**Hand-over after the customer visit: self-propelled pallet stretch wrapper**

The customer runs a chain of warehouses and repairs its machines itself. It wants a cart that drives round a standing pallet and wraps it, because many loads are too long or too unsteady for a turntable. We plan on 300 a year, mid-priced. Their fitters want common spares, and the battery within reach without tools.

**Loads**
- Pallets from 600 x 800 mm up, stacked to 2.0 m. The film must start 100 mm or less above the floor.
- 1.6 m is free round each load. There are no rails or floor markers.
- At least 60 m/min along the straight sides.

**Film**
- 23 µm, 500 mm wide, on 76 mm cores, up to 16 kg a roll. They want the full 300% stretch it is sold for.
- One person changes the roll, lifting its lower edge no higher than 0.65 m.

**Power**
- Their tender form fixes 24 V and 1,120 W of motor rating in all.
- 35 loads of two minutes per charge. Recharge within 12 hours through an ordinary C13 appliance lead, 110 to 230 V.

**Room and transport**
- It parks on a 1.7 m square, passes 2.5 m doors and works under pipes at 3.0 m.
- It travels by lorry under a deck 1.4 m high, lifted by fork tines 120 x 40 mm. The tail lift takes 500 kg.
- One person leads it by hand from load to load.

**Safety**
- People cross the wrapping area. It must stop before it touches someone in its path.
- Stop functions to PL d (ISO 13849-1), crushing gaps to ISO 13854.
- It must not tip on a floor tilted 5 degrees, at any stage of the wrap.

**Design reasoning**

**What the brief comes down to**

The cart must follow an unknown load without markers, carry a 16 kg roll to 2 m without tipping, and stop for people. The worst cases are:
- a full stop from top speed
- a full roll at the top on a tilted floor
- a hand or foot under the descending film unit

Adding up the pieces gives about 386 kg with a 12 kg roll. I calculate stopping with 390, for a roll of 16.

**Finding the way round the load**

1. *A feeler wheel steers the cart.* A scanner with a steering motor would also work, but traction, lift and film drive already use 500 + 340 + 280 = 1,120 W. Instead, two springs turn the front wheels to the right, and a 312 mm pneumatic wheel on an arm rolls along the load. The springs give 46 N m straight ahead. The feeler runs 425 mm ahead of the kingpin, so it presses with 46 / 0.425 = 108 N.
2. *The feeler stands 735 mm to the right.* This leads the body round a 600 mm square load with an estimated 60 mm to spare. The body needs 735 + 156 + 305 = 1,196 mm of lane. A 250 mm roll overhangs it and makes that 1,394 mm.
3. *The rear axle drives.* Driving one of the twin front wheels would put 220 N at 82 mm, or 18 N m, into the sprung steering. A bought differential transaxle leaves the steering alone. It gives 22 N m, or 220 N at the 200 mm wheels, and 600 N for a short time.
4. *The yoke is welded from 8 and 10 mm S235 plates.* Its S355 kingpin runs in two 6205 bearings and is bored 13 mm for the tiller's cables. A hydraulic damper and rubber buffers catch the yoke at its stops.

**Reaching 2 m and still going under the lorry deck**

5. *The mast folds.* Standing, the machine is about 2.19 m high, so a fixed mast fails the 1.4 m deck. With four lock screws out, the plugs drawn, the roll off and the tiller down, it swings 96 degrees forward onto two posts under the hood. The highest point is then about 1.1 m.
6. *The slide sits low on the film carriage.* A slide at mid-height would need a mast some 190 mm taller for the same film height. Set low, the carriage passes the mast's head. The lift of 1,700 mm takes the film's upper edge from 570 to 2,270 mm.
7. *The mast is a 6063-T6 extrusion, 185 x 150 mm.* One section holds the roller tracks, nut slots, cable ducts and the energy chain's channel. At 300 x 1.935 m = 580 m a year, the die pays.
8. *Two 08B chains lift the carriage.* One is strong enough, but if it broke the carriage would fall. The worm gearmotor gives 1.08 N m x 100 x 0.4 = 43 N m, or 1,100 N at the 38.6 mm sprocket radius. I estimate a need of 700 N. The gearbox is self-locking and has a brake.
9. *Side rollers take the roll's overhang.* The roll's 160 N acts 378 mm off the mast's middle: 60 N m, or 302 N on rollers 200 mm apart. They are rated at 600 N, which leaves room for the carriage's own offset and the film's pull.

**Stretching the film fourfold**

10. *Gears join the two stretch rollers.* A motor for each would need a second driver and a share of the fixed power. With 80 and 20 teeth, the second roller runs four times as fast, which is 300% stretch. The motor gives 8 x 80 / 22 = 29 N m at the slow roller, against an estimated 25. The fast 70 mm roller turns at 330 rpm and delivers 73 m/min, which limits the wrapping speed.
11. *The film is threaded as a rope over the rollers' cone tops,* and spreads down as the rollers turn. The rear door is interlocked.
12. *The roll drops over a fixed spindle.* Nothing stands above its core. The spindle's screw ends at 543 mm, which is as high as the roll's lower edge must go. A sprung friction disc brakes the roll.

**Stopping for people**

13. *Two radars look ahead through the hood,* so the hood is ABS; steel would blind them. The brake gives 4 x 25 / 0.1 = 1,000 N, or 2.56 m/s². From the cart's top speed of 100 m/min, 0.2 s of response takes 333 mm and braking 543 mm. The feeler's front is 538 mm ahead of the radars, so with a margin the field is 1,600 mm. Past 10 degrees of steering, the safety relay caps the cart at 62 m/min, so that it can hold 60. There 207 + 209 mm to stop, 404 to the feeler's front and a margin of 170 make a short field of 990 mm.
14. *A sprung bumper hoop backs up the radars.* Its cams force the switches open.
15. *A trip plate hangs under the carriage.* One of its switches opens after 9 mm at most. At the lift's full 121 mm/s, a run-on of 12.1 mm would go 1.1 beyond the plate's 20 mm stroke. So the safety relay holds lowering to 54 mm/s: 9 + 54 x 0.1 = 14.4 mm.
16. *Leading by hand mutes the radars.* The tiller must be down and a button held, and speed is limited to 35 m/min.

**Weight low down**

17. *Two 12 V, 100 Ah lead-acid blocks lie in a side drawer* between the bulkheads. Pressing a lever frees it, and it runs out 550 mm on telescopic slides. Its plug mates by itself.
18. *Six 15 mm steel plates in the nose,* about 22.5 kg, load the steered wheels when the carriage is up.

**Making 300 a year**

- Chassis: S235, mostly 4 and 8 mm, laser-cut, bent where needed, welded in a jig and powder coated. Threads are masked. Two rectangular tubes, 134 x 44 mm inside, take the fork tines.
- Hood: vacuum formed from 4 mm ABS. Its sides lean 3 degrees to leave the tool, and a router trims the openings.
- Carriage plates: 15 mm 6061-T6. The three bearing seats in each are bored in one set-up, which keeps the two roller gears' centres true.
- Gears: C45, hobbed and induction hardened, with the bore ground last.
- Shafts and pins: turned from bar. Guide rollers are aluminium tube on 6201 bearings.
- Tiller head: two identical halves sintered from PA12 powder. 600 halves a year don't pay for a mould.
- Bought: transaxle, gearmotors, wheels, chains, bearings, slides, dampers, batteries, radars, safety relay, drivers and connectors.

**Cables**

- Each side of the mast has a conduit with a latched plug on the rear deck, so its cables can be parted for folding.
- The carriage's two leads run in an energy chain inside the mast and end in one plug.

**Assembly**

1. Weld and coat the chassis. Fit the inlet, transaxle and wheels.
2. Fit the bumper pins, drawer and latch.
3. Build the steering head on the bench and screw it up under the deck. Add bumper and feeler.
4. Build the mast with slide, head drive and chains. Set it in its socket and lock it.
5. Fit the control box. Hang the carriage on two dowels, fix it with four screws, then add its door and cover.
6. Fit the electrical plate, hood and tiller, then load a roll.

For service, the chains are tightened from under the mast's foot, with the carriage raised. A steel tube, 30 x 3 mm and 600 mm long, comes with the cart and holds it up meanwhile. It goes in through the mast's open rear and stands over the foot's buffer, under the slide's lower block. The carriage must be lowered onto it before the chains are touched, as the tube isn't reckoned for a fall. At worst it bears the lift's load of 700 N and the motor's push of 1,800 N. These 2,500 N put 10 MPa on the tube and 96 on the bar under the foot; the tube would buckle at 34 kN, even with its upper end free.

**Check against the brief**

- Stack of 2.0 m: met, film to 2,270 mm.
- Film start of 100 mm: 70 mm at the roll. Stretched film narrows, so to be tested.
- 600 x 800 pallets: to be tested.
- 1.6 m lane: 1,394 mm on the straights. Corners to be tested.
- 60 m/min: met on long sides, 73. Short sides to be tested, since the cart is capped at 62 past 10 degrees of steering. A cap of 58 would miss the 60; this one costs about 40 mm more stopping distance and 14% more sideways pull in the tilt test.
- 300% stretch: met by the gear ratio. Torque with this film to be tested.
- Roll change: met, 543 mm. The 76 mm cores fit over 75 mm seats.
- 24 V and 1,120 W: met.
- 35 loads: 1,120 W for 70 minutes is 1,307 of 2,400 Wh, before losses. At 47 A, lead-acid blocks give clearly less than this rating, so the real draw and capacity have to be worked out. To be tested.
- Recharge: 100 Ah / 15 A is 6.7 hours plus the final stage. To be tested. The C14 inlet takes their lead.
- 1.7 m square: met, 1,482 x 1,479 mm with the feeler at rest.
- Doors and pipes: met, about 2.19 m lowered and 2,589 mm raised.
- Lorry deck and tines: met, about 1.1 m folded, and 134 x 44 mm inside the tubes.
- 500 kg: met, 386.
- Led by one person: to be tested. Holding the cart straight against the steering springs takes 46 / 0.57 = 81 N at the fully lowered handle.
- Battery without tools: met. Common spares: met for chains, bearings and switches; mast and hood are our own.
- Stopping for people: fields cover the calculated distance on a level floor. Down a 5 degree tilt, the cart's weight takes 333 N off the brake's 1,000, and a stop from 100 m/min needs about 1,680 mm of the 1,600 mm field: missed. The relay must cap the cart near the film's 73 m/min, which needs about 1,210. To be tested.
- PL d: the relay is rated for it. The whole chain is still to be validated.
- ISO 13854: missed. Cover, plates and panes pass the control box at 26 mm, enough for fingers (25) but not for a hand (100). The slide and the carriage's back run only 2 and 12 mm behind the mast. Nothing senses an obstacle on the way up. Safety edges on the leading ends of all these parts, upper and lower, must stop the lift and give by more than its run-on; their fit and wiring have to be worked out. Reset and start together, which now only raise a stopped carriage, must lower it off anyone an upper edge has caught.
- 5 degree tilt: I estimate 10 for a standing cart. Cornering, starting and the film's pull at full height take from that, and have to be worked out before release. To be tested.
- Price: not costed.

Other trade-offs:
- Lowering at 54 mm/s spares the trip plate's stroke, but takes 31 s for the full way down.
- The lowered tiller shortens the bumper's way, so the hold-to-run buttons are the real guard while leading. Nothing frees a leader whom the cart pins: missed. A belly switch must back the cart off. It takes a new head, which has to be worked out, and must reach down over the tiller's bend, which stands 28 mm further forward even when fully lowered.
- Beyond 30 degrees right the feeler trails the kingpin, so a wrap starts only between straight and 25 degrees.
- Folding the mast takes a hoist or two people.

The model that follows has neither the safety edges, with their way of lowering the carriage, nor the belly switch. Both hold up its release. The loose tube that props the carriage isn't in the model's parts list either, and has to be added to the delivery.

design.py (build123d, millimetres) builds the pieces and their assembly, and ends with product, the parts list, where each made piece names the folder of its shop programs. Part 1 of 7:

FILE: design.py
"""Self-propelled pallet stretch wrapper: a battery cart that circles the load while a film carriage climbs its mast.

x runs to the rear from the rear axle, y to the robot's right, z up from the floor.
"""
import functools
import math
from contextlib import contextmanager

from build123d import *


# Chassis
HALF, PANEL = 305, 4  # half the body's width; side panels and skirt
INSIDE = HALF - PANEL
NOSE, NOSE_R, TAIL = -722, 130, 82
SEAM, SILL, SKIRT_LOW, SKIRT_HIGH, SKIRT_END, ARCH = 322, 25, 188, 250, -555, 212
DECK, DECK_T = 312, 8  # underside and thickness
DECK_TOP = DECK + DECK_T
BAY_X, BAY_W, BAY_LOW, BAY_HIGH = -263, 288, 48, 304  # battery bay and its opening
BAY_FRONT, BAY_REAR = BAY_X - BAY_W / 2, BAY_X + BAY_W / 2
BULKHEAD_T, FLOOR_T, BULKHEAD_WAY = 8, 2, (275, 200)
BULKHEAD = BAY_FRONT - BULKHEAD_T
FORK_X, FORK_W, FORK_H, FORK_WALL, FORK_R = (-445, -165), 140, 50, 3, 5
HANGER_Y, HANGER_T, AXLE_PAD, AXLE_BOLT = 190, 15, 40, 31
AXLE_NIP, AXLE_SPIGOT = 1.5, 12  # the pad stands out of its jaw, so the clamp bears on it alone; a spigot in the clamp locates it sideways
AXLE_CLAMP_W, AXLE_CLAMP_T = 30, 20  # 15 kN on each screw bends it with 165 N m, or 140 MPa at the spigot's hole
PLUG_X, PLUG_Y, PEDESTAL_TOP = 48, 232, 350
PLUG_SCREWS = [(x, y) for x in (-16, 16) for y in (-41.5, 41.5)]  # size 10B bulkhead housing
DECK_WAYS = [(-55, -PLUG_Y), (-55, PLUG_Y), (PLUG_X, -PLUG_Y), (PLUG_X, PLUG_Y), (-38, 20), (BAY_X, 278), (-72, 266)]  # cable holes
INLET_AT, INLET_EARTH = (140, 268), (140, 232)  # y and z of the charger's inlet and its earth stud
KEY_SWITCH_AT = (266, 262)
WEIGHT_T, WEIGHT_LAYERS, WEIGHT_BOLTS = 15, 3, [(-635, 130), (-560, 220)]  # they load the steered wheels when the carriage is up
RADAR_BOLTS = [(-64, 286), (64, 286)]
# A radar in each front corner looks from 20 degrees inward to 40 outward. The raised tiller swings between their fields,
# and the feeler's spindle stays outside them up to 9 degrees of left steering; a wrap steers only straight and to the right.
RADAR_X, RADAR_Y, RADAR_DEEP, RADAR_FOOT, RADAR_FOOT_T = -672, 200, 22, 48, 4
RADAR_Z = DECK_TOP + WEIGHT_LAYERS * WEIGHT_T + 5
RADAR_SCREWS = [(RADAR_X, i * RADAR_Y + k * RADAR_FOOT) for i in (-1, 1) for k in (-1, 1)]

# Hood
HOOD_T, HOOD_DRAFT, HOOD_LAP = 4, 3, 1.4  # the band leans in to leave its tool
HOOD_REAR, CREASE, HOOD_TOP, HOOD_TOP_R = -9, 426, 512, 30
HOOD_SCREW_X, HOOD_SCREW_Z = (-568, -38), 337
HOOD_NOTCH = (-50, 110, 498)  # front edge, half width and floor of the relief at the mast hinge
HOOD_SLOT = (58, 448)  # half width and floor of the slot that lets the hood lift past the hinge
PULL_X, PULL_Z, PULL_W, PULL_H = -305, 354, 96, 42
FORK_NOTCHES, PULL_CUT, TRIM_R = [(x, 22, FORK_W + 4, 56) for x in FORK_X], (PULL_X, PULL_Z - SEAM, PULL_W + 0.6, PULL_H + 1.6), 5  # x, height over the seam, size

# Wheels
REAR_D, REAR_W, RIM_D, CAP_D, WHEEL_PCD, WHEEL_SCREWS = 200, 50, 166, 92, 112, 9
AXLE_Z = REAR_D / 2
HUB_Y = 245  # the half shaft's shoulder
WHEEL_HUB = dict(steps=[(45, 23), (128, 10), (59.95, 3)], bores=[(20, 36)])
FRONT_D, FRONT_W, FRONT_RIM, FRONT_Y, FRONT_HUB = 150, 40, 108, 82.15, 50
FRONT_AXLE = dict(steps=[(19.95, 4), (19, 1.3), (19.95, 50.3), (25, 114), (19.95, 50.3), (19, 1.3), (19.95, 4)])  # DIN 471 grooves

# Switches of the bumper and the trip plate
PLUNGER_OUT, PLUNGER_ROLLER, SWITCH_TRAVEL, SWITCH_REST = 18, 10, 7, 0.5  # at rest the roller lies just pressed in, and the contacts are closed
SWITCH_LIFT, SWITCH_RAMP, SWITCH_LEAD = 4, 7, 2  # each cam's 30 degree ramp, and how far its foot lies from the roller's middle

# Bumper
# Each end of the hoop floats on two pins, is sprung against a stop plate and carries a cam, which forces a switch open after 4 and keeps it so to the end of the stroke.
# A push from the front moves both ends; a push on the flank rocks the hoop about one end and moves the other.
BUMPER_R, BUMPER_T, BUMPER_LOW, BUMPER_HIGH, BUMPER_TRAVEL = 280, 8, 58, 134, 60
BUMPER_FRONT, BUMPER_END, BUMPER_BRACKET_T, BUMPER_STOP_T = -522, -493, 4, 10
BUMPER_REAR = BUMPER_FRONT + BUMPER_BRACKET_T  # the springs bear here
BUMPER_PIN_Y, BUMPER_PIN_Z = 248, (56, 150)
BUMPER_CAM_T, BUMPER_CAM_Z, BUMPER_SWITCH_X, SWITCH_LUG_Z = 8, 140, -487, 170
BUMPER_SWITCHES = [(BUMPER_SWITCH_X, side * (BUMPER_R + BUMPER_CAM_T / 2)) for side in (-1, 1)]
BUMPER_BOLTS = [(-505, z) for z in (83, 123)]
BUMPER_PIN = dict(steps=[(13, BULKHEAD - BUMPER_REAR - BUMPER_TRAVEL), (10, BUMPER_BRACKET_T + BUMPER_TRAVEL)])

# Battery drawer
RAIL_T, RAIL_L, RAIL_FROM, RAIL_Z, RAIL_SCREWS = 19, 550, -297, 86, (25, 90, 275, 460, 525)  # the batteries come clear of the body after 545
TRAY_T, TRAY_HALF, TRAY_LOW, TRAY_HIGH, TRAY_END = 3, BAY_W / 2 - RAIL_T, 52, 136, 258
HATCH_T, HATCH_GAP, HATCH_HOLES = 4, 2, [(-58, 63), (58, 63)]
BATTERY, BATTERY_X, BATTERY_Y = (110, 508, 223), 61, -14  # 12 V 100 Ah front-terminal block
TIE_Y = (-150, 120)
LEVER_WINDOW, LEVER_T, LEVER_HUB, LEVER_SWING = (-430, 113), 6, 15.6, 7  # the latch lever's tail is pressed down in this window
LEVER_PIVOT, PAWL_AT, LEVER_STUDS = (-215, 143), (-125, 143), [(-160, 143), (-160, 60)]  # y and z
BATTERY_PLUG_Z, BATTERY_PLUG_BOLT, PLUG_FLOAT = 200, 40, 3
HANDLE_Z, HANDLE_DISH = 181, (122, 80)
HANDLE_SCREWS = [(x, 49) for x in (-66, -33, 0, 33, 66)] + [(x, -49) for x in (-66, 0, 66)] + [(-70, 0), (70, 0)]

# Steering. The yoke's own frame stands on the floor under the kingpin.
KING_X, RIGHT_LOCK, LEFT_LOCK = -640, 45, 30  # beyond these the tiller meets the hood, and the yoke the skirt
YOKE_HALF, YOKE_T, YOKE_LOW, YOKE_TOP, YOKE_FRONT, YOKE_REAR, CROWN_T = 30, 8, 44, 200, -142, 117, 10
KING_BEARING_Z, KING_PCD = (222, 315), 90
# Only the lower inner ring is pressed on, by itself. The nut clamps both inner rings and their spacer; the upper outer ring floats 0.3 over its shoulder.
KINGPIN = dict(steps=[(24.9, 10), (40, 8), (31, 4), (25.01, 18), (24.5, 72), (24.98, 17.5), (17.6, 3), (20, 30)], bores=[(13, 162.5)])  # k6 and g6 seats
KING_FLATS = [(11, 0, CROWN_T), (8.5, 138.5, 162.5)]  # from the axis, start, end: they clock the kingpin in the crown, and the eccentric on the kingpin
KING_SPACER = dict(steps=[(32, 78)], bores=[(26, 78)])
KING_HOUSING = dict(steps=[(70, 80), (110, 10), (70, 18)], bores=[(52.01, 15), (44, 77.7), (52.01, 15.3)])  # H7 seats for 6205 bearings
# Let go at left lock, the springs give up 50 J. The damper takes 45 and a buffer the other 5, within 4 mm and at 2.6 kN, or 110 MPa in its post.
# From straight ahead the yoke still reaches right lock in 0.7 s, within the 700 that the cart runs into a corner.
STOP_ARM, STOP_BUFFER_D, STOP_BUFFER_BORE, STOP_BUFFER_H = 100, 50, 25, 24
STOP_POST = dict(steps=[(30, 98), (STOP_BUFFER_BORE, STOP_BUFFER_H), (30, 5)])
DAMPER_ANCHOR, DAMPER_SHUT, DAMPER_STROKE, DAMPER_ROD, DAMPER_PISTON = (-510, 268), 215, 140, 185, 10  # it works between 222 and 344
SPRING_POST = dict(steps=[(19.9, 26), (15, 6), (19.9, 10.6), (19, 1.3), (19.9, 14.2), (19, 1.3), (19.9, 10.6), (15, 6), (19.9, 10)])  # grooves for two springs and the damper's circlips
STEER_STUD, STEER_ANCHOR = 100, (-560, -268)  # two springs give 46 N m straight ahead, or 110 N at the feeler
STEER_CAM_D, STEER_CAM_T, STEER_CAM_THROW, STEER_CAM_Z = 50, 10, 3, 340  # an eccentric between the kingpin's nuts gives the steering angle
STEER_SENSOR_AT, STEER_SENSOR_Z = (KING_X + 44, 0), STEER_CAM_Z + STEER_CAM_T / 2 - DECK_TOP
STEER_SENSOR_PROUD = STEER_SENSOR_AT[0] - KING_X - STEER_CAM_D / 2 - STEER_CAM_THROW - 0.5  # clear of the lobe at any angle; the gap runs from 5.7 to 2.1

# Tiller
TILLER_PIVOT, TILLER_DROP = (-117, 94), 55
TILLER_X, TILLER_D, TILLER_WALL, TILLER_FOOT, TILLER_KNEE, TILLER_R, TILLER_BEND, TILLER_REACH = -190, 42, 2, 134, 455, 365, 63, 232
CHEEK_Y, CHEEK_T, SADDLE_Z, SADDLE_T = 31.5, 5, (140, 218), 6
TILLER_COVER_T, TILLER_COVER_SCREWS = 4, [(0, z) for z in (160, 210, 260)]
TILLER_STUDS, TILLER_SPRING_Y, TILLER_SWITCH = [(-160, 202), (5, 174)], -52, (-118, 128)
TILLER_PEGS = [(-158, 184), (22, 184)]  # a second spring in the yoke: together 19 N m against the tiller's 15
SPRING_PEG = dict(steps=[(12, 7), (8, 4), (12, 16.5)])
DAMPER_PEGS = [(-158, 190), (-5, 184)]  # a damper beside that spring lands the tiller softly on its upper stop
TILLER_DAMPER_SHUT, TILLER_DAMPER_STROKE, TILLER_DAMPER_ROD = 150, 80, 130  # it works between 153 and 225
TILLER_DAMPER_EYE = dict(outside=18, width=7, bore=10, stem=6)
DAMPER_PEG = dict(steps=[(14, 15.5), (9.9, 7.5), (9.6, 1.1), (9.9, 2)])  # DIN 471 groove
TILLER_PIN = dict(steps=[(22, 4), (15.95, 73.6), (15.2, 1.1), (15.95, 3)])
LOOP_D, LOOP_WALL, LOOP_R, GRIP_AT = 22, 2, 45, 254
LOOP_SIDE = [(25, 32), (85, 32), (GRIP_AT, 280)]  # corners of half the handle, along and across the tiller's top run
LOOP_PATH = [(s, -y, 0) for s, y in LOOP_SIDE] + [(s, y, 0) for s, y in LOOP_SIDE[::-1]]
SLEEVE_D, SLEEVE_WALL, SLEEVE_FROM, SLEEVE_BOLT = 48.3, 2.6, 168, 180
SWITCH_HEAD_FROM, SWITCH_FACE, SWITCH_HEAD_HALF, TILLER_BUTTON_Y = 215, 286, 36, 10
SWITCH_HEAD_SCREWS = [(s, y) for s in (236, 272) for y in (-28, 28)]

# Feeler
# So far out, it leads the body round loads from 600 x 600 up with 60 to spare, in a lane of 1200.
FEELER_AT, FEELER_D, FEELER_W, FEELER_Z, FEELER_HUB, FEELER_RISE = (-425, 735), 312, 103, 79, 75, 50
ARM_D, ARM_WALL, ARM_R, ARM_X, ARM_KNEE, ARM_ELBOW, ARM_LOW, ARM_HIGH, ARM_BOLT, ARM_FLANGE_T = 38, 4, 80, -75, 120, (-225, 275), 180, 232, 34, 8
BOSS, BOSS_Z, BOSS_H, BOSS_SCREW = 45, 180, 110, 10
FEELER_SPINDLE = dict(steps=[(19.95, 4), (19, 1.3), (19.95, 75.3), (28, 13.35), (19.93, FEELER_RISE + BOSS_H), (19, 1.3), (19.93, 55), (7.8, 3), (10, 15)])
SPINDLE_HOLES = [(0, 260 + 17 * k) for k in range(3)]

# Mast: an extrusion, with x from its front face
MAST_X, MAST_DEEP, MAST_HALF, MAST_LOW, MAST_TOP = 5, 185, 75, 140, 2075
MAST_REAR = MAST_X + MAST_DEEP
SIDE_SLOTS, FRONT_SLOT, DUCT, DUCT_W = (35, 120, 146, 172), 56, 77, 24
SLOT_OPEN, SLOT_LIP, SLOT_WIDE, SLOT_DEEP = 8.2, 4.5, 18, 12.3  # for size 8 slot nuts
SLOT_X = [MAST_X + s for s in SIDE_SLOTS]
DUCT_X = MAST_X + DUCT
MAST_WALL, MAST_INSIDE, MAST_RELIEF, MAST_MOUTH, TRACK, TRACK_W = 8, 55, 59.5, 40, 155.7, 30.8
SHORT_COVER, LONG_COVER = 440, 853  # each duct has three snap-in covers, and the cables leave between them
GUARD_X, GUARD_SLOT = 133.5, 11.5  # two strips shut the chains in
PORT_D, MAST_PORTS = 6.8, [(x, y) for x in (55, 100) for y in (-65, 65)]  # screw ports
SOCKET_LOW, SOCKET_TOP, SOCKET_T, STAY_T, FOOT_T = 122, 518, 8, 10, 8
LOCK_BOLTS = [(SLOT_X[3], 200), (SLOT_X[3], 495)]
SHIM_T = 1.5  # the socket is wide enough for any mast, and shims are peeled to suit
HINGE_X, HINGE_Z, HINGE_R, HINGE_Y, SOCKET_EAR_T, LEAF_EAR_T, LEAF_LOW, MAST_FOLD = -25, 543, 16, 36, 6, 8, 530, 95.87
MAST_RESTS = [(-606, side * 60) for side in (-1, 1)]  # posts under the hood, where the folded mast lies on it
HINGE_BOLTS = [(y, z) for y in (-FRONT_SLOT, FRONT_SLOT) for z in (560, 586)]
CONDUIT_Z, CONDUIT_PLATE_T = 599, 5
CONDUIT_BOLTS = [(x, CONDUIT_Z + z) for x in SLOT_X[:2] for z in (-14, 14)]
TRAIL_WAYS, PANEL_WAY_Z = (1420, 1350), 1500  # where cables leave the ducts
TRAIL_LEADS = [(7, -4), (7.5, 4)]  # the signal lead and the motor lead in the energy chain: diameter, and place off its middle
ENERGY_X, ENERGY_SIZE, ENERGY_RIB, END_LINK_HOLES = 50, 22, 50, (25, 36)  # the energy chain hangs between the lift chains' strands, in a channel on each cheek
FIXED_END, MOVING_END = (MAST_INSIDE - ENERGY_SIZE / 2, 1160), (1 + ENERGY_SIZE / 2 - MAST_INSIDE, 305)  # y and z
LIMIT_SWITCH_Y, LIMIT_SWITCH_L = 34, 28
EARTH_STUDS, LUG_T = [(60, 582), (30, 480)], 1.5  # the mast is earthed across its hinge, by a wire long enough for the fold

# Head and lift
HEAD_FRONT, HEAD_LOW, HEAD_TOP, HEAD_T, HEAD_CAP_T = -4, 1960, 2154, 8, 3
HEAD_BOLT_Z, HEAD_CAP_BOLT_Z = (1990, 2040), 2022
OCTAGON_CUT, OCTAGON_DEEP, OCTAGON_T, EAR_IN = 32, 66, 2, 9
OCTAGON = (MAST_REAR - HEAD_FRONT) / 2
OCTAGON_AT = (HEAD_FRONT + OCTAGON, HEAD_LOW + OCTAGON)
EAR_SCREWS = [(OCTAGON_AT[0] + i * (OCTAGON - EAR_IN), OCTAGON_AT[1] + k * (OCTAGON - EAR_IN)) for i in (-1, 1) for k in (-1, 1)]
SHAFT_X, SHAFT_Z, SHAFT_FROM = 66, 2102, -120
HEAD_SHAFT = dict(steps=[(25, 278), (20, 70)])
HEAD_SHAFT_KEYS = [(25, 120, 8, 80), (20, 315, 6, 50)]  # shaft, middle, width, length: DIN 6885
MOTOR_ADAPTER = dict(steps=[(70, 67), (110, 10)], bores=[(30, 73), (60, 4)])
ADAPTER_PCD, GEARBOX_PCD, GEARBOX_Y = 52, 92, 160
CHAIN_PITCH, CHAIN_LINKS, CHAIN_TEETH, CHAIN_Y, CHAIN_H = 12.7, 318, 19, 20, 11.8  # ISO 606 08B-1
CHAIN_R = CHAIN_PITCH / 2 / math.sin(math.pi / CHAIN_TEETH)
CHAIN_SPAN = (CHAIN_LINKS - CHAIN_TEETH) / 2 * CHAIN_PITCH
# The chains are set from under the mast's foot, with the carriage raised: two bolts draw the idlers down, and a set screw between them, with its nut outside, locks them.
IDLER_Z, JACK, JACK_DROP = SHAFT_Z - CHAIN_SPAN, 20, 44
IDLER_SHAFT = dict(steps=[(15.97, 3), (15.2, 1.1), (15.97, 20.2), (16.04, 20), (15.97, 20.2), (15.2, 1.1), (15.97, 3)])
LIFT, BUFFER_X, BUFFER_H = 1700, 165, 15
SLIDE_X, SLIDE_T, SLIDE_H, BLOCK_DEEP, BLOCK_HALF, BLOCK_H = 192, 10, 220, 43, 40.5, 20
SLIDE_Z = MAST_LOW + BUFFER_H + SLIDE_H / 2
BLOCK_Z = (SLIDE_H - BLOCK_H) / 2
ROLLER_D = 30
SIDE_ROLLERS = [(i * (MAST_MOUTH - ROLLER_D / 2 - 0.15), k * BLOCK_Z) for i in (-1, 1) for k in (-1, 1)]  # set to the mast in wide holes
CARRIAGE_BOLTS, CARRIAGE_DOWELS = [(y, z) for y in (-48, 48) for z in (-70, 70)], [(y, 40) for y in (-48, 48)]
TAB_FACE, TAB_T, TAB_HALF = 8.9, 1.6, 18  # ISO 606 K1 attachments, on both sides of two outer links of each chain
TAB_Z = [SHAFT_Z - SLIDE_Z - link * CHAIN_PITCH for link in (145.5, 143.5)]
ANCHOR_X, ANCHOR_T, ANCHOR_HALF, ANCHOR_SPAN, CLAMP_T, SLIDE_WAY = SHAFT_X + CHAIN_R + TAB_FACE, 6, CHAIN_Y + TAB_HALF, (-20, 82), 10, -45
CHAIN_SCREWS = [(i * CHAIN_Y + k * CHAIN_PITCH, z) for z in TAB_Z for i in (-1, 1) for k in (-1, 1)]  # 225 N of shear each at the peak
STOP_BAR_AT, STOP_BAR_SCREW = (MAST_REAR - HEAD_CAP_T - 15, SLIDE_Z + SLIDE_H / 2 + LIFT + BUFFER_H + 10), 35
ROLLER_AXLE = dict(steps=[(16, 1.5), (9.98, 10), (9.6, 1.1), (9.98, 3)], bores=[(6, 15.6)])
LAMP_X, LAMP_Z, LAMP_H, LAMP_HALF, LAMP_PIVOT, LAMP_BOLT = -90, 2102, 46, 62, (-58, 2126), 26

# Control box
BOX_X, BOX_Z, BOX_W, BOX_H, BOX_DEEP, BOX_R, BOX_T, BOX_BACK_T = 97, 1465, 206, 416, 83, 12, 2, 3
LID_SCREWS = [(x, z) for x in (-91, 91) for z in (-195, 0, 195)]
BOX_BOLTS = [(x - BOX_X, z) for x in (SLOT_X[0], SLOT_X[2]) for z in (-130, 170)]
SCREEN_Z, SCREEN_CUT, BUTTONS, STOP_AT = 56, (138, 192), [(-46, -95), (46, -95)], (0, -157)

# Film carriage, at its lowest
BASE_TOP, TOP_LOW, PLATE_T = 60, 662, 15
BASE_LOW, TOP_HIGH, CLEAR = BASE_TOP - PLATE_T, TOP_LOW + PLATE_T, TOP_LOW - BASE_TOP
BACK_X, BACK_T, BACK_FLANGE = SLIDE_X + SLIDE_T, 8, 64
BACK_BOLTS = [(248, -50), (248, 50)]
FINGER_GAP = 26  # cover, plates and panes pass the control box no nearer than this; ISO 13854 asks 25
COVER_FRONT, COVER_LEFT, COVER_RIGHT, COVER_REAR, COVER_CORNER, COVER_KNEE = BOX_X + BOX_W / 2 + FINGER_GAP, -208, 200, 480, 418, 20
COVER_TOP, COVER_T, COVER_R = 886, 1.5, 20
COVER_PILLARS = [(238, -151), (402, -150), (240, 140), (402, 180)]
POSTS, POST, REAR_POST_AT, REAR_POST = [(246, -181), (246, 173)], 30, (390, -190), 20
REEL_AT, FILM_D, FILM_W, FILM_Z, CORE_BORE, CORE_D = (296, -378), 200, 500, 70, 76, 92
MODULE, SLOW_TEETH, FAST_TEETH, MOTOR_TEETH, GEAR_Z, GEAR_W, GEAR_BORE, BACKLASH = 2, 80, 20, 22, 688, 20, 15, 0.12  # 4:1 gives 300% stretch
SLOW_AT = (312, -96)
FAST_WAY, MOTOR_WAY, GEAR_WASHER_T = 76.5, 45, 3  # the other two gears lie at these angles from the slow one
FAST_AT, MOTOR_AT = (tuple(Vector(SLOW_AT) + Vector(MODULE * (SLOW_TEETH + teeth) / 2, 0).rotate(Axis.Z, way))[:2] for teeth, way in ((FAST_TEETH, FAST_WAY), (MOTOR_TEETH, MOTOR_WAY)))
MOTOR_PILLARS, MOTOR_PLATE_Z, MOTOR_PLATE_T, MOTOR_PCD = [(414, -89), (446, -1), (364, 39)], 722, 6, 104
STRETCH_D, STRETCH_Z, STRETCH_L, STRETCH_TUBE_D = 70, 68, 537, 54
STRETCH_TUBE = dict(steps=[(STRETCH_TUBE_D, STRETCH_L)], bores=[(49, 26), (48, STRETCH_L - 52), (49, 26)])
LOWER_JOURNAL = dict(steps=[(17.01, 12), (22, 4), (54, 4), (48.94, 25)])  # for a 6203 bearing
UPPER_JOURNAL = dict(steps=[(48.94, 25), (68, 5), (68, 28, 32), (32, 20), (22, 4), (17.01, 26), (GEAR_BORE - 0.02, 19.7)])
# The film runs from the reel round the entry, first wrap, slow, fast, second wrap, dancer and exit rollers, on alternate sides, and lies on half of each stretch roller.
# No two rollers are closer than 25. The film is threaded as a rope over their cone tops, where the gaps are 55 and more, and spreads down as it runs.
GUIDES = {"entry roller": (318, -184), "first wrap roller": (395, -113), "second wrap roller": (256, 17), "exit roller": (306, 170)}
GUIDE_Z, GUIDE_L, GUIDE_PLAY = 70, 531, 0.4
GUIDE_ROLLER = dict(steps=[(40, GUIDE_L)], bores=[(31.98, 10), (30, GUIDE_L - 20), (31.98, 10)])  # N7 seats for 6201 bearings
GUIDE_CONE = dict(steps=[(41, 4), (41, 24, 22), (22, 18)], bores=[(11.92, 46)])  # one on each guide roller and the dancer; it overhangs the roller's edge and circlip
DANCER_AT, DANCER_ARM, DANCER_SWING, DANCER_T, DANCER_GAP = (385, 140), 60, 30, 6, 1  # its spring keeps 27 to 97 N in the film
DANCER_PIVOT = dict(steps=[(12.01, 10), (16, CLEAR), (12.01, 40)])
CAM_Z, CAM_T, CAM_FLAT, CAM_STUD, DANCER_ANCHOR = 691, 10, 27, 45, (462, 95)
SENSOR_Z, SENSOR_FOOT = 19, [(-19, -9), (-19, 9)]
SENSOR_BRACKETS = [((346, 147.5), 0), ((273, 182), 90)]
DOOR_PIVOT, DOOR_LATCH, DOOR_OPEN, DOOR_T, DOOR_EDGE, DOOR_PANEL = (440, 166), (440, 45), 65, 4, 14, -20
DOOR_W, DOOR_FLANGE, DOOR_WINDOW, PANE_T = 342, 250, (180, 312), 4  # from its pivot: the door shuts the whole rear, as far as the rear post
# The door's switch faces its free edge from 1.5 and drops out at 4.5, half a degree on: it is on only while the latch's pin is in its hole.
DOOR_SWITCH_PROUD, DOOR_SWITCH_GAP = 14, 1.5
DOOR_SWITCH_AT = (DOOR_PIVOT[0] + DOOR_PANEL - DOOR_SWITCH_GAP - DOOR_SWITCH_PROUD, DOOR_PIVOT[1] - DOOR_W + 14)
FRONT_PANE_Y, FRONT_PANE_SCREWS = (56, 157), [(63, z) for z in (-240, 0, 240)]  # clear guards on both sides of the carriage's back
FRONT_PANE_H, PANE_BAR = CLEAR - 46, 20  # a bar sets each pane back, over the trip plate
# The blade passes close by the entry roller, where the film lies between x = 303 (bare core) and 311 (250 roll); its tip goes from 298 to 316.
# It only nicks the film: once the nick has left the carriage, the rollers stop and the cart tears the film there.
CUTTER_AT, CUTTER_STROKE, CUTTER_AXIS, BLADE_LIFT, CUTTER_FEET = (244, -234, 150), 18, 17, 10, [(x, -252) for x in (232, 254, 276)]
SOLENOID_HOLES, BLADE_HOLES = [(x, y) for x in (-14, 14) for y in (-13, 13)], [(31, 0), (38, 0)]
BLADE_EDGE, BLADE_BEVEL = [(42, -6), (54, 0), (42, 6)], 20
SHEATH, SHEATH_WALL, SHEATH_R = 35, 1.5, 3
GEAR_GUARD_Y, GEAR_GUARD_FEET = -185, [(262, -174), (368, -174)]
CARRIAGE_PLUG_AT, POST_WAY = (253, 112), (POSTS[0][0], -162)
POST_TIES = (129, 190, 387, 650)
# The trip plate hangs on a pin near each corner, and the cone on each pin's head forces a switch open: one opens after 7 at most, or 9 at the tip of the reel's arm.
TRIP_T, TRIP_TRAVEL, TRIP_POCKET, TRIP_AXIS, TRIP_TIP = 3, 20, (18, 10), 20, 10
TRIP_REACH = TRIP_TIP / 2 + PLUNGER_OUT - SWITCH_REST  # from a pin to its switch
TRIP_Z = BASE_LOW - TRIP_TRAVEL - TRIP_T
TRIP_PINS = {(253, -136): 0, (385, -232): 60, (253, 130): 180, (388, 178): 90}  # and the turn of each switch about its pin
TRIP_PIN = dict(steps=[(10, TRIP_TRAVEL + PLATE_T), (TRIP_TIP + 2 * SWITCH_LIFT, TRIP_AXIS - SWITCH_LEAD - SWITCH_RAMP), (TRIP_TIP + 2 * SWITCH_LIFT, SWITCH_RAMP, TRIP_TIP), (TRIP_TIP, 7)])
REEL_CONE_Z, FRICTION_T, REEL_SPRING_L = 440, 3, 40
REEL_SEAT = dict(steps=[(110, 7), (75, 35), (75, 15, 62), (44.08, 20)], bores=[(25.6, 77)])  # for a 76 core, with room for the nylon to swell
REEL_CONE = dict(steps=[(44.08, 20), (75, 25), (75, 25, 60)], bores=[(36, 58), (46.92, 12)])  # seat for a 6005 bearing
CORE_GRIPS = [(0, 16), (120, 25), (240, 34)]  # angle and height of the ball plungers that make the core turn the brake
REEL_SPINDLE_L = 470

# Electrical plate
GEAR_PLATE_Z, GEAR_PLATE_T = DECK_TOP + FORK_H + 8, 4
GEAR_PLATE_Y = 208
UNITS = {  # length, width, height, and where each copy stands
    "Charger": ((190, 110, 60), [(-420, -125)]),
    "Controller": ((130, 90, 70), [(-445, 5)]),
    "Converter": ((70, 60, 30), [(-305, 5)]),
    "Traction driver": ((150, 95, 50), [(-158, 20)]),
    "Motor driver": ((118, 76, 34), [(-150, -140), (-150, 140)]),
    "Contactor": ((50, 50, 66), [(-300, 128), (-300, 70)]),
    "Main fuse": ((70, 26, 30), [(-300, 204)]),
    "Supply fuses": ((70, 26, 34), [(-300, 172)]),
    "Motor fuses": ((70, 26, 34), [(-190, 85)]),
    "Safety relay": ((150, 66, 75), [(-160, -63)]),
    "Terminal strip": ((64, 44, 46), [(-267, -120)]),
}
BOARD_AT, BOARD_SIZE, BOARD_T, BOARD_LIFT = (-450, 130), (100, 70), 1.6, 10
BOARD_HOLES = [(x, y) for x in (-45, 45) for y in (-30, 30)]
BOARD_PLUGS = {"supply": (31, -27), "PLC": (-26, -27), "safe": (15, -27), "lamp": (-31, 27), "cutter": (-15, 27)}

SPRINGS = {  # wire, outside, active coils, free length, ends
    "Steering spring": (4, 40, 27, 176, "hooks"),
    "Tiller spring": (2.5, 16.5, 59, 173, "hooks"),
    "Dancer spring": (3, 22, 15, 80, "hooks"),
    "Bumper spring": (1.4, 17, 20, 146, "closed"),  # 22 N at rest, 53 N at the end of the stroke
    "Latch spring": (1, 10, 50, 67, "hooks"),
    "Trip spring": (0.9, 15, 5, 38, "closed"),
    "Reel spring": (3, 32, 4, 58, "closed"),
}
HOOK_PINS = {"Steering spring": 15, "Tiller spring": 8, "Dancer spring": 8, "Latch spring": 6}

STEEL, SHEET, SHAFTING, TURNING, ALLOY, LIGHT_SHEET = "mild steel S235", "steel DC01", "steel C45", "free-cutting steel 11SMnPb30", "aluminium 6061-T6", "aluminium 5052-H32"
TEAL, DARK_TEAL, ORANGE, ZINC = "#4888a3 paint", "#2c5f7c paint", "#f0803a paint", "zinc steel"
UP, DOWN, FORE, AFT, LEFT, RIGHT = (0, 0, 1), (0, 0, -1), (-1, 0, 0), (1, 0, 0), (0, -1, 0), (0, 1, 0)
SIDES = (-1, 1)
CUT = Mode.SUBTRACT


# ---------------------------------------------------------------- Sketches and features that many pieces share

PIECES = {}


def listed(**entry):
    """Enters the piece that a make_ function builds in the parts list."""
    def enter(make):
        folder = make.__name__.removeprefix("make_")
        PIECES[folder.replace("_", " ").capitalize()] = entry if "bought" in entry else {"folder": folder, **entry}
        return functools.cache(make)
    return enter


def made(material, finish, **more):
    return listed(material=material, finish=finish, **more)


def bought(name, material, finish, grams, **more):
    return listed(bought=name, material=material, finish=finish, grams=grams, **more)


PITCH = {3: 0.5, 4: 0.7, 5: 0.8, 6: 1, 8: 1.25, 10: 1.5, 12: 1.75, 14: 2, 16: 2}


def thread(male, d, start, end, pitch=None):
    return {"male": male, "d": d, "pitch": pitch or PITCH[d], "from": list(start), "to": list(end)}


def swung(point, angle, about=(0, 0)):
    """A point of the plane, given from `about` and turned round it."""
    c, s = math.cos(math.radians(angle)), math.sin(math.radians(angle))
    return (about[0] + c * point[0] - s * point[1], about[1] + s * point[0] + c * point[1])


def bolt_circle(pcd, count, about=(0, 0), start=45):
    return [swung((pcd / 2, 0), start + 360 * k / count, about) for k in range(count)]


def outline(*corners):
    """A polygon; a third number rounds that corner."""
    with BuildSketch() as sketch:
        with BuildLine():
            Polyline([c[:2] for c in corners], close=True)
        make_face()
        for c in corners:
            if len(c) > 2 and c[2]:
                fillet(sketch.vertices().sort_by_distance((c[0], c[1], 0))[0], c[2])
    return sketch.sketch


def oblong(u0, u1, v0, v1, r=0):
    return outline((u0, v0, r), (u1, v0, r), (u1, v1, r), (u0, v1, r))


def centred(w, h, r=0, at=(0, 0)):
    return oblong(at[0] - w / 2, at[0] + w / 2, at[1] - h / 2, at[1] + h / 2, r)


def discs(d, spots=((0, 0),)):
    with BuildSketch() as sketch:
        with Locations(*spots):
            Circle(d / 2)
    return sketch.sketch


def slots(length, width, spots=((0, 0),), angle=0):
    with BuildSketch() as sketch:
        with Locations(*spots):
            SlotOverall(length, width, rotation=angle)
    return sketch.sketch


def hexagon(flats):
    with BuildSketch() as sketch:
        RegularPolygon(flats / 2, 6, major_radius=False)
    return sketch.sketch


def bent(t, r, *line):
    """The section of a sheet t thick that lies to the left of a line of corners, bent at inside radius r."""
    points = [Vector(p) for p in line]
    normals = [(b - a).normalized().rotate(Axis.Z, 90) for a, b in zip(points, points[1:])]
    near, far = [], []
    for k, p in enumerate(points):
        a, b = normals[max(k - 1, 0)], normals[min(k, len(normals) - 1)]
        q, turn = p + (a + b) * (t / (1 + a.dot(b))), a.cross(b).Z
        radii = (0, 0) if abs(turn) < 1e-6 else (r + t, r) if turn > 0 else (r, r + t)
        near.append((p.X, p.Y, radii[0]))
        far.append((q.X, q.Y, radii[1]))
    return outline(*near, *far[::-1])


def pad(axis, sketch, start, end, mode=Mode.ADD):
    """Extrudes a sketch between two places along x (drawn in y, z), y (in x, z) or z (in x, y)."""
    low, high = sorted((start, end))
    plane = {"x": Plane.YZ.offset(low), "y": Plane.XZ.offset(-high), "z": Plane.XY.offset(low)}[axis]
    extrude(plane * sketch, high - low, dir=plane.z_dir, mode=mode)


def pierce(axis, sketch):
    pad(axis, sketch, -2500, 2500, CUT)


def holes(axis, d, spots=((0, 0),)):
    pierce(axis, discs(d, spots))


def countersinks(d, way, *mouths):
    """Clearance holes for ISO 10642 screws whose heads look that way."""
    hole, across = {6: (6.6, 13.5), 8: (9, 18), 10: (11, 22.5)}[d]
    for mouth in mouths:
        spin((0, 0), (across / 2, 0), (hole / 2, (hole - across) / 2), (hole / 2, -20), (0, -20), at=mouth, way=way, mode=CUT)


def spin(*corners, at=(0, 0, 0), way=UP, mode=Mode.ADD):
    """Revolves a half section, given as (radius, height), about an axis."""
    revolve(Plane(at, z_dir=way).location * (Plane.XZ * outline(*corners)), Axis(at, way), mode=mode)


def tapped(d, depth, way, *mouths):
    """Blind tapped holes: the thread, the drilled run-out below it and the drill's point."""
    core, drilled = (d - PITCH[d]) / 2, depth + 3 * PITCH[d]
    for mouth in mouths:
        spin((0, 0), (d / 2, 0), (d / 2, depth), (core, depth), (core, drilled), (0, drilled + 0.6 * core), at=mouth, way=way, mode=CUT)


def contour(steps, inside=False, edge=0.5):
    """The corners (radius, height) of a row of (diameter, length[, end diameter]); edges that stand out get a lead-in, grooves stay sharp."""
    out, z, sign = [], 0, -1 if inside else 1
    ends = [(s[0] / 2, s[2 if len(s) > 2 else 0] / 2) for s in steps]
    groove = [0 < k < len(steps) - 1 and s[1] < 2 for k, s in enumerate(steps)]
    for k, ((r0, r1), step) in enumerate(zip(ends, steps)):
        first = k == 0 or not groove[k - 1] and sign * (r0 - ends[k - 1][1]) > 2 * edge and not inside
        last = k == len(steps) - 1 or not groove[k + 1] and sign * (r1 - ends[k + 1][0]) > 2 * edge and not inside
        top = z + step[1]
        out += [(r0 - sign * edge, z), (r0, z + edge)] if first and r0 == r1 else [(r0, z)]
        out += [(r1, top - edge), (r1 - sign * edge, top)] if last and r0 == r1 else [(r1, top)]
        z = top
    return [p for p, q in zip(out, [None] + out) if p != q]


def length_of(piece):
    return sum(step[1] for step in piece["steps"])


def groove_middles(piece):
    """Where every second step of a turned piece has its middle."""
    lengths = [step[1] for step in piece["steps"]]
    return [sum(lengths[:k]) + lengths[k] / 2 for k in range(1, len(lengths), 2)]


def turned(steps, bores=None):
    """A turned body that stands on z = 0."""
    outer = contour(steps)
    spin(*outer, *(contour(bores, inside=True)[::-1] if bores else [(0, outer[-1][1]), (0, 0)]))


KEYS = {5: (5, 3, 2.3), 6: (6, 3.5, 2.8), 8: (7, 4, 3.3)}  # DIN 6885: width: height, depth in the shaft, depth in the hub


def keyseat(d, middle, width, length):
    pad("x", slots(length, width, [(0, middle)], 90), d / 2 - KEYS[width][1], d, CUT)


def keyway(d, width):
    pierce("z", oblong(0, d / 2 + KEYS[width][2], -width / 2, width / 2))


def bent_tube(d, wall, radius, corners):
    with BuildLine() as path:
        FilletPolyline(corners, radius=radius)
    with BuildSketch(Plane(corners[0], z_dir=Vector(corners[1]) - Vector(corners[0]))) as ring:
        Circle(d / 2)
        Circle(d / 2 - wall, mode=CUT)
    sweep(ring.sketch, path.wire())


def tube(d, wall, length):
    spin((d / 2 - wall, 0), (d / 2, 0), (d / 2, length), (d / 2 - wall, length))


def gear_teeth(teeth):
    """Involute teeth of 20 degrees, one of them on +x; they reach a little past the blank, which gives them their tips."""
    pitch = MODULE * teeth / 2
    base, tip, root = pitch * math.cos(math.radians(20)), pitch + 1.1 * MODULE, pitch - 1.25 * MODULE

    def half_angle(r):
        roll = [math.tan(a) - a for a in (math.radians(20), math.acos(min(base / r, 1)))]
        return math.degrees((math.pi * MODULE / 2 - BACKLASH) / (2 * pitch) + roll[0] - roll[1])

    radii = [max(base, root), pitch, tip]
    with BuildLine() as tooth:
        for side in SIDES:
            flank = [swung((r, 0), side * half_angle(r)) for r in radii]
            ThreePointArc(flank)
            if base > root:
                Line(swung((root, 0), side * half_angle(root)), flank[0])
        Line(swung((tip, 0), -half_angle(tip)), swung((tip, 0), half_angle(tip)))
        Line(swung((root, 0), half_angle(root)), swung((root, 0), 360 / teeth - half_angle(root)))
    return Face(Wire([edge.rotate(Axis.Z, 360 * k / teeth) for k in range(teeth) for edge in tooth.edges()]))


def coil(name, fitted):
    wire, outside = SPRINGS[name][:2]
    with BuildPart() as spring:
        tube(outside, wire, fitted)
    return spring.part


def hooked_coil(name, ends):
    """A tension spring whose eyes lie round two pins."""
    wire, outside = SPRINGS[name][:2]
    fitted, eye = math.dist(*ends) + HOOK_PINS[name] + wire, outside - 2 * wire
    eyes = [(0, (eye + wire) / 2), (0, fitted - (eye + wire) / 2)]
    with BuildPart() as spring:
        pad("y", discs(outside, eyes) & oblong(-outside, outside, 0, fitted), -wire / 2, wire / 2)
        pad("z", discs(outside) - discs(eye), outside - wire, fitted - outside + wire)
        for side in SIDES:
            pad("z", oblong(side * (outside - wire) / 2 - wire / 3, side * (outside - wire) / 2 + wire / 3, -wire / 3, wire / 3), eyes[0][1], eyes[1][1])
        holes("y", eye, eyes)
    return spring.part


# ---------------------------------------------------------------- Standard parts

HEX_KEY = {3: 2.5, 4: 3, 5: 4, 6: 5, 8: 6, 10: 8}
SPANNER = {4: 7, 5: 8, 6: 10, 8: 13, 10: 16, 12: 18, 14: 21, 16: 24, 20: 30}
NUT_H = {4: 3.2, 5: 4.7, 6: 5.2, 8: 6.8, 10: 8.4, 14: 12.8, 16: 14.8}
BEARINGS = {6005: (25, 47, 12), 6201: (12, 32, 10), 6203: (17, 40, 12), 6205: (25, 52, 15)}
CIRCLIPS = {10: (9.6, 1), 12: (11.5, 1), 16: (15.2, 1), 20: (19, 1.2)}  # shaft: groove, thickness
WASHERS = {6: (6.4, 12, 1.6), 8: (8.4, 16, 1.6), 10: (10.5, 20, 2), 16: (17, 30, 3)}
SHOULDER_SCREWS = {8: (6, 11, 13, 5.5), 10: (8, 13, 16, 7)}  # shoulder: thread, its length, head, head's height


def shank(d, length):
    spin((0, 0), (d / 2, 0), (d / 2, 0.5 - length), (d / 2 - 0.5, -length), (0, -length))


def hexagon_body(d, height):
    flats = SPANNER[d]
    pad("z", hexagon(flats), 0, height)
    spin((0, 0), (flats / 2 - 0.1, 0), (flats * 0.6, flats * 0.06), (flats * 0.6, height - flats * 0.06), (flats / 2 - 0.1, height), (0, height), mode=Mode.INTERSECT)


@functools.cache
def make_cap_screw(d, length):
    head = {3: 5.5, 4: 7, 5: 8.5, 6: 10, 8: 13, 10: 16}[d] / 2
    with BuildPart() as screw:
        spin((0, 0), (head, 0), (head, 0.9 * d), (head - 0.1 * d, d), (0, d))
        shank(d, length)
        pad("z", hexagon(HEX_KEY[d]), 0.45 * d, d, CUT)
    return screw.part


@functools.cache
def make_button_screw(d, length):
    head = {4: 7.6, 5: 9.5, 6: 10.5, 8: 14, 10: 17.5}[d] / 2
    with BuildPart() as screw:
        spin((0, 0), (head, 0), (head, 0.08 * d), (0.65 * head, 0.55 * d, 0.4 * d), (0, 0.55 * d))
        shank(d, length)
        pad("z", hexagon(0.6 * d), 0.2 * d, d, CUT)
    return screw.part


@functools.cache
def make_countersunk_screw(d, length):
    with BuildPart() as screw:
        spin((0, 0), (1.12 * d, 0), (d / 2, -0.62 * d), (d / 2, -length), (0, -length))
        pad("z", hexagon(0.66 * d), -0.4 * d, 0, CUT)
    return screw.part


@functools.cache
def make_set_screw(d, length):
    with BuildPart() as screw:
        shank(d, length)
        pad("z", hexagon(d / 2), -0.65 * d, 0, CUT)
    return screw.part


@functools.cache
def make_bolt(d, length):
    with BuildPart() as bolt:
        hexagon_body(d, {6: 4, 8: 5.3, 10: 6.4, 14: 8.8}[d])
        shank(d, length)
    return bolt.part


@functools.cache
def make_threaded_rod(d, length):
    with BuildPart() as rod:
        shank(d, length)
    return rod.part


@functools.cache
def make_shoulder_screw(d, length):
    m, reach, head, high = SHOULDER_SCREWS[d]
    with BuildPart() as screw:
        spin((0, 0), (d / 2, 0), (d / 2, length), (head / 2, length), (head / 2, length + high), (0, length + high))
        shank(m, reach)
        pad("z", hexagon(d / 2), length + 0.4 * high, length + high, CUT)
    return screw.part


@functools.cache
def make_nut(d):
    with BuildPart() as nut:
        hexagon_body(d, NUT_H[d])
        holes("z", d)
    return nut.part


@functools.cache
def make_thin_nut(d):
    with BuildPart() as nut:
        hexagon_body(d, d / 2)
        holes("z", d)
    return nut.part


@functools.cache
def make_lock_nut(d):
    with BuildPart() as nut:
        hexagon_body(d, NUT_H[d])
        spin((0, NUT_H[d]), (0.7 * d, NUT_H[d]), (0.6 * d, 1.2 * d), (0, 1.2 * d))
        holes("z", d)
    return nut.part


@functools.cache
def make_washer(d):
    bore, outside, t = WASHERS[d]
    with BuildPart() as washer:
        tube(outside, (outside - bore) / 2, t)
    return washer.part


@functools.cache
def make_circlip(d):
    groove, t = CIRCLIPS[d]
    lugs = [(groove / 2 + 1.8, y) for y in (-2.8, 2.8)]
    with BuildPart() as clip:
        pad("z", discs(1.25 * groove), 0, t)
        pad("z", discs(4, lugs), 0, t)
        holes("z", groove)
        holes("z", 1.6, lugs)
        pierce("z", oblong(0, d, -1, 1))
    return clip.part


@functools.cache
def make_key(width, length):
    with BuildPart() as key:
        pad("x", slots(length, width, angle=90), 0, KEYS[width][0])
    return key.part


@functools.cache
def make_inner_ring(number):
    bore, outside, width = BEARINGS[number]
    land = bore / 2 + 0.16 * (outside - bore)
    with BuildPart() as ring:
        spin((bore / 2, 0), (land, 0), (land, 0.3 * width), (land - 1.5, width / 2), (land, 0.7 * width), (land, width), (bore / 2, width))
    return ring.part


@functools.cache
def make_outer_ring(number):
    bore, outside, width = BEARINGS[number]
    shield, race = bore / 2 + 0.16 * (outside - bore) + 0.05, outside / 2 - 0.12 * (outside - bore)
    with BuildPart() as ring:
        spin((shield, 0.3), (race, 0.3), (race, 0), (outside / 2, 0), (outside / 2, width), (race, width), (race, width - 0.3), (shield, width - 0.3),
             (shield, 0.7 * width), (shield - 1.5, width / 2), (shield, 0.3 * width))  # with its seals, and the balls in their race
    return ring.part


@bought("hexagon weld nut DIN 929 M6", "mild steel", "steel", 3, threads=[thread(False, 6, (0, 0, 5), (0, 0, -0.7))])
def make_weld_nut():
    with BuildPart() as nut:
        pad("z", hexagon(11), 0, 5)
        pad("z", discs(7.9), -0.7, 0)
        holes("z", 6)
    return nut.part


DOWEL_HOLE = 7.97


@bought("hardened dowel pin 8 m6 x 40, steel, ISO 8734", "hardened steel", "steel", 16)
def make_stop_pin():
    with BuildPart() as pin:
        turned([(8, 40)])
    return pin.part


@bought("rubber stop buffer 20 x 15 with M6 stud", "rubber", "black rubber", 12, threads=[thread(True, 6, (0, 0, 0), (0, 0, -8))])
def make_buffer():
    with BuildPart() as buffer:
        spin((0, 0), (10, 0), (10, BUFFER_H, 2), (0, BUFFER_H))
        shank(6, 8)
    return buffer.part


def grommet(hole, wall, bore):
    r = hole / 2
    with BuildPart() as ring:
        spin((bore / 2, -2), (r + 0.8, -2), (r + 0.8, 0), (r, 0), (r, wall), (r + 2, wall), (r + 2, wall + 2), (bore / 2, wall + 2))
    return ring.part


@bought("rubber grommet for a 30 mm hole in 8 mm plate, bore 24", "rubber", "black rubber", 6)
def make_grommet():
    return grommet(30, DECK_T, 24)


@bought("rubber grommet for a 9 mm hole in 6 mm plate, bore 4", "rubber", "black rubber", 1)
def make_lamp_grommet():
    return grommet(9, 6, 4)


@bought("rubber grommet for a 16 mm hole in 8 mm plate, bore 9", "rubber", "black rubber", 3)
def make_head_grommet():
    return grommet(16, HEAD_T, 9)


@bought("rubber strain relief grommet for a 20 mm hole in 10 mm plate, two cables of 7 to 7.5", "rubber", "black rubber", 5)
def make_slide_grommet():
    with BuildPart() as plug:
        add(grommet(20, SLIDE_T, 0))
        for d, off in TRAIL_LEADS:
            holes("z", d, [(0, -off)])
    return plug.part


def push_in(shank_d, length, head_d, bore=0):
    """A plug whose ribs are drawn as they lie in the bore, as one plain shank"""
    with BuildPart() as body:
        inside = [(bore / 2, -length), (bore / 2, 2)] if bore else [(shank_d / 2 - 2, -length), (shank_d / 2 - 2, 0), (0, 0), (0, 2)]
        spin((head_d / 2, 2, 1), (head_d / 2, 0), (shank_d / 2, 0), (shank_d / 2, -length), *inside)
    return body.part


@bought("ribbed cable bush for a 38 mm bore", "rubber", "black rubber", 12)
def make_tiller_cable_bush():
    return push_in(TILLER_D - 2 * TILLER_WALL + 0.4, 8, TILLER_D, 16)


@bought("ribbed end plug for tube 38 x 4", "LDPE", "black plastic", 3.5)
def make_arm_plug():
    return push_in(ARM_D - 2 * ARM_WALL + 0.08, 12, ARM_D)


@bought("ribbed end plug for tube 22 x 2", "LDPE", "black plastic", 1.8)
def make_loop_plug():
    return push_in(LOOP_D - 2 * LOOP_WALL + 0.08, 12, LOOP_D - 1)


def cable_lug(d):
    with BuildPart() as lug:
        pad("z", slots(3.5 * d, 2 * d, [(0.75 * d, 0)]), 0, LUG_T * d / 4)
        pad("x", discs(1.1 * d, [(0, 0.6 * d)]), 1.75 * d, 3 * d + 3)
        pad("x", discs(0.6 * d, [(0, 0.6 * d)]), 2 * d, 3 * d + 3, CUT)
        holes("z", d + 0.3)
    return lug.part


@bought("tubular cable lug M4, 2.5 mm2", "copper", "tin", 1.7)
def make_earth_lug():
    return cable_lug(4)


@bought("tubular cable lug M8, 16 mm2", "copper", "tin", 11)
def make_battery_lug():
    return cable_lug(8)


@bought("tubular cable lug M10, 16 mm2", "copper", "tin", 20)
def make_fuse_lug():
    return cable_lug(10)


BARREL = [thread(True, 12, (0, 0, 0), (0, 0, -40), 1)]


def barrel(length=40):
    """An M12 sensor that looks along +z from z = 0."""
    with BuildPart() as body:
        shank(12, length)
    return body.part


@bought("inductive limit switch M12x1, 4 mm, PNP normally closed, 24 V, lead with M8 plug", "brass", "nickel", 22, threads=[thread(True, 12, (0, 0, 0), (0, 0, -LIMIT_SWITCH_L), 1)])
def make_limit_switch():
    return barrel(LIMIT_SWITCH_L)


@bought("inductive safety switch M12x1, 4 mm on all metals, one output on and one off, 24 V", "brass", "nickel", 22, threads=[thread(True, 12, (0, 0, 0), (0, 0, -LIMIT_SWITCH_L), 1)])
def make_position_switch():  # its outputs change over as the tiller is lowered, so a broken lead mutes nothing
    return barrel(LIMIT_SWITCH_L)


@bought("inductive safety switch M12x1, 4 mm on all metals, two safe outputs, 24 V", "brass", "nickel", 22, threads=[thread(True, 12, (0, 0, 0), (0, 0, -LIMIT_SWITCH_L), 1)])
def make_door_switch():
    return barrel(LIMIT_SWITCH_L)

@bought("analogue inductive sensor M12x1, 0 to 6 mm, 0 to 10 V", "brass", "nickel", 25, threads=BARREL)
def make_dancer_sensor():
    return barrel()


@bought("analogue inductive sensor M12x1, 0 to 7 mm, 4 to 20 mA", "brass", "nickel", 25, threads=BARREL)
def make_steering_sensor():
    return barrel()


@bought("time-of-flight photo eye M12x1, 1.5 m, 24 V", "brass", "nickel", 25, threads=BARREL)
def make_photo_eye():
    return barrel()


FORCED_CONTACTS = "2 NC contacts, positively opened (IEC 60947-5-1 annex K) from 2 mm of its 7 mm travel, 3 N, 24 V 3 A"
SAFETY_SWITCH = f"roller plunger safety switch M12x1, {FORCED_CONTACTS}"


@bought(SAFETY_SWITCH, "brass", "nickel", 24, threads=BARREL)
def make_safety_switch():
    with BuildPart() as body:
        shank(12, 40)
        pad("z", discs(6.1), -20, 0, CUT)
        pad("z", discs(8.1), -20, -10, CUT)
    return body.part


@bought(SAFETY_SWITCH, "steel", "steel", 4)
def make_switch_plunger():  # its roller is drawn in one with it
    with BuildPart() as plunger:
        spin((0, -13), (4, -13), (4, -10), (3, -10), (3, PLUNGER_OUT - 3.5, 1.5), (0, PLUNGER_OUT - 3.5))
        pad("y", discs(PLUNGER_ROLLER, [(0, PLUNGER_OUT - PLUNGER_ROLLER / 2)]), -2, 2)
    return plunger.part


FLAT_SWITCH = f"flat roller plunger safety switch 32 x 22, {FORCED_CONTACTS}"
FLAT_SWITCH_L, FLAT_SWITCH_SEAT, FLAT_SWITCH_HOLES = 22, 16, [(-11, -11), (11, -11)]


@bought(FLAT_SWITCH, "PA6", "black plastic", 24)
def make_trip_switch():  # its plunger looks along z, and it stands on its face toward -x
    with BuildPart() as switch:
        pad("x", oblong(-16, 16, -FLAT_SWITCH_L, 0, 2), -TRIP_AXIS, 7)
        pad("z", discs(6.1), -20, 0, CUT)
        pad("z", discs(8.1), -20, -10, CUT)
        holes("x", 4.5, FLAT_SWITCH_HOLES)
        pad("x", discs(8, FLAT_SWITCH_HOLES), FLAT_SWITCH_SEAT - TRIP_AXIS, 7, CUT)
    return switch.part


@bought(FLAT_SWITCH, "steel", "steel", 4)
def make_trip_plunger():
    return make_switch_plunger()


# ---------------------------------------------------------------- Units as sold

SPROCKET_PITCH = 12.7  # chain pitch
SPROCKET_ROLLER = 8.51  # chain roller diameter
SPROCKET_N = 19  # teeth
SPROCKET_T = 7.2  # tooth width
SPROCKET_PCD = 77.16  # pitch diameter
SPROCKET_OD = 82.4  # diameter over the tips
SPROCKET_BORE = 25  # bore
SPROCKET_HUB = 60  # hub diameter
SPROCKET_L = 28  # overall length, teeth and hub
SPROCKET_KEY = 8  # keyway width; 0 for a pilot bore
SPROCKET_KEY_TOP = 15.8  # keyway's floor from the bore's axis
SPROCKET_SCREW = 6  # set screw thread; 0 for a pilot bore


@bought("sprocket 08B-1, 19 teeth, bore 25, keyway 8", "steel C45", "steel", 596, threads=[thread(False, 6, (30, 0, 14), (12, 0, 14), 1), thread(False, 6, (0, 30, 14), (0, 12, 14), 1)])
def make_sprocket():
    seat, flank = 0.505 * SPROCKET_ROLLER, 0.12 * SPROCKET_ROLLER * (SPROCKET_N + 2)  # radii of a roller's seat and of the tooth's flank
    t = math.radians(70 - 45 / SPROCKET_N)  # half the angle that the seat spans
    side = 0.13 * SPROCKET_PITCH  # the teeth narrow to the tips by this on each face
    root = SPROCKET_OD / 2 - 0.5 * SPROCKET_PITCH
    p = SPROCKET_PCD / 2
    end = (p - seat * math.cos(t), seat * math.sin(t))  # where seat and flank meet
    mid, (fx, fy) = p - seat, (p - (seat + flank) * math.cos(t), (seat + flank) * math.sin(t))  # seat's floor; flank's centre
    far = math.hypot(fx, fy)
    r = min(SPROCKET_OD / 2 + 0.3, far + 0.98 * flank)
    turn = math.atan2(fy, fx) - math.acos((far ** 2 + r ** 2 - flank ** 2) / (2 * far * r))
    tip = (r * math.cos(turn), r * math.sin(turn))  # where the flank leaves the tips' circle
    a = (math.atan2(end[1] - fy, end[0] - fx) + math.atan2(tip[1] - fy, tip[0] - fx)) / 2
    on = (fx + flank * math.cos(a), fy + flank * math.sin(a))
    with BuildPart() as sprocket:
        with BuildSketch(Plane.XZ):
            with BuildLine():  # half the section
                Polyline((0, -SPROCKET_T / 2), (root, -SPROCKET_T / 2), (SPROCKET_OD / 2, side - SPROCKET_T / 2), (SPROCKET_OD / 2, SPROCKET_T / 2 - side), (root, SPROCKET_T / 2), (SPROCKET_HUB / 2, SPROCKET_T / 2), (SPROCKET_HUB / 2, SPROCKET_L - SPROCKET_T / 2), (0, SPROCKET_L - SPROCKET_T / 2), close=True)
            make_face()
        revolve(axis=Axis.Z)
        with BuildSketch(mode=Mode.PRIVATE) as gap:
            with BuildLine():  # between two teeth
                ThreePointArc(end, (mid, 0), (end[0], -end[1]))
                ThreePointArc((end[0], -end[1]), (on[0], -on[1]), (tip[0], -tip[1]))
                Polyline((tip[0], -tip[1]), (r + 1, -tip[1]), (r + 1, tip[1]), tip)
                ThreePointArc(tip, on, end)
            make_face()
        with BuildSketch(Plane.XY.offset(-SPROCKET_T / 2)):
            with PolarLocations(0, SPROCKET_N):
                add(gap.sketch)
        extrude(amount=SPROCKET_T, mode=Mode.SUBTRACT)
        Cylinder(SPROCKET_BORE / 2, 3 * SPROCKET_L, mode=Mode.SUBTRACT)
        if SPROCKET_KEY:
            with Locations((SPROCKET_KEY_TOP / 2, 0, 0)):
                Box(SPROCKET_KEY_TOP, SPROCKET_KEY, 3 * SPROCKET_L, mode=Mode.SUBTRACT)
            with Locations(Location((SPROCKET_HUB / 4, 0, SPROCKET_L / 2), (0, 90, 0)), Location((0, SPROCKET_HUB / 4, SPROCKET_L / 2), (90, 0, 0))):
                Cylinder(SPROCKET_SCREW / 2, SPROCKET_HUB / 2 + 1, mode=Mode.SUBTRACT)  # set screws, one on the key
    return sprocket.part


HEAD_BEARING_A = 130  # length of the flange
HEAD_BEARING_W = 68  # width of the flange
HEAD_BEARING_E = 99  # bolt spacing
HEAD_BEARING_HOLE = 16  # bolt hole
HEAD_BEARING_G = 14  # flange thickness
HEAD_BEARING_HUB = 27  # height of the housing
HEAD_BEARING_I = 16  # height of the bearing's middle
HEAD_BEARING_BORE = 25  # shaft diameter
HEAD_BEARING_SEAT = 52  # ball seat of the insert
HEAD_BEARING_B = 34.1  # inner ring's length
HEAD_BEARING_SHORT = 14.3  # inner ring from the middle to its short end
HEAD_BEARING_BO = 17  # insert's outer ring width
HEAD_BEARING_RIM = 33.7  # inner ring's outside
HEAD_BEARING_END = 5  # two M6 grub screws, from the long end
GRUB_Z, GRUB_WAYS = HEAD_BEARING_I - HEAD_BEARING_SHORT + HEAD_BEARING_B - HEAD_BEARING_END, [(*swung((1, 0), turn), 0) for turn in (30, 150)]
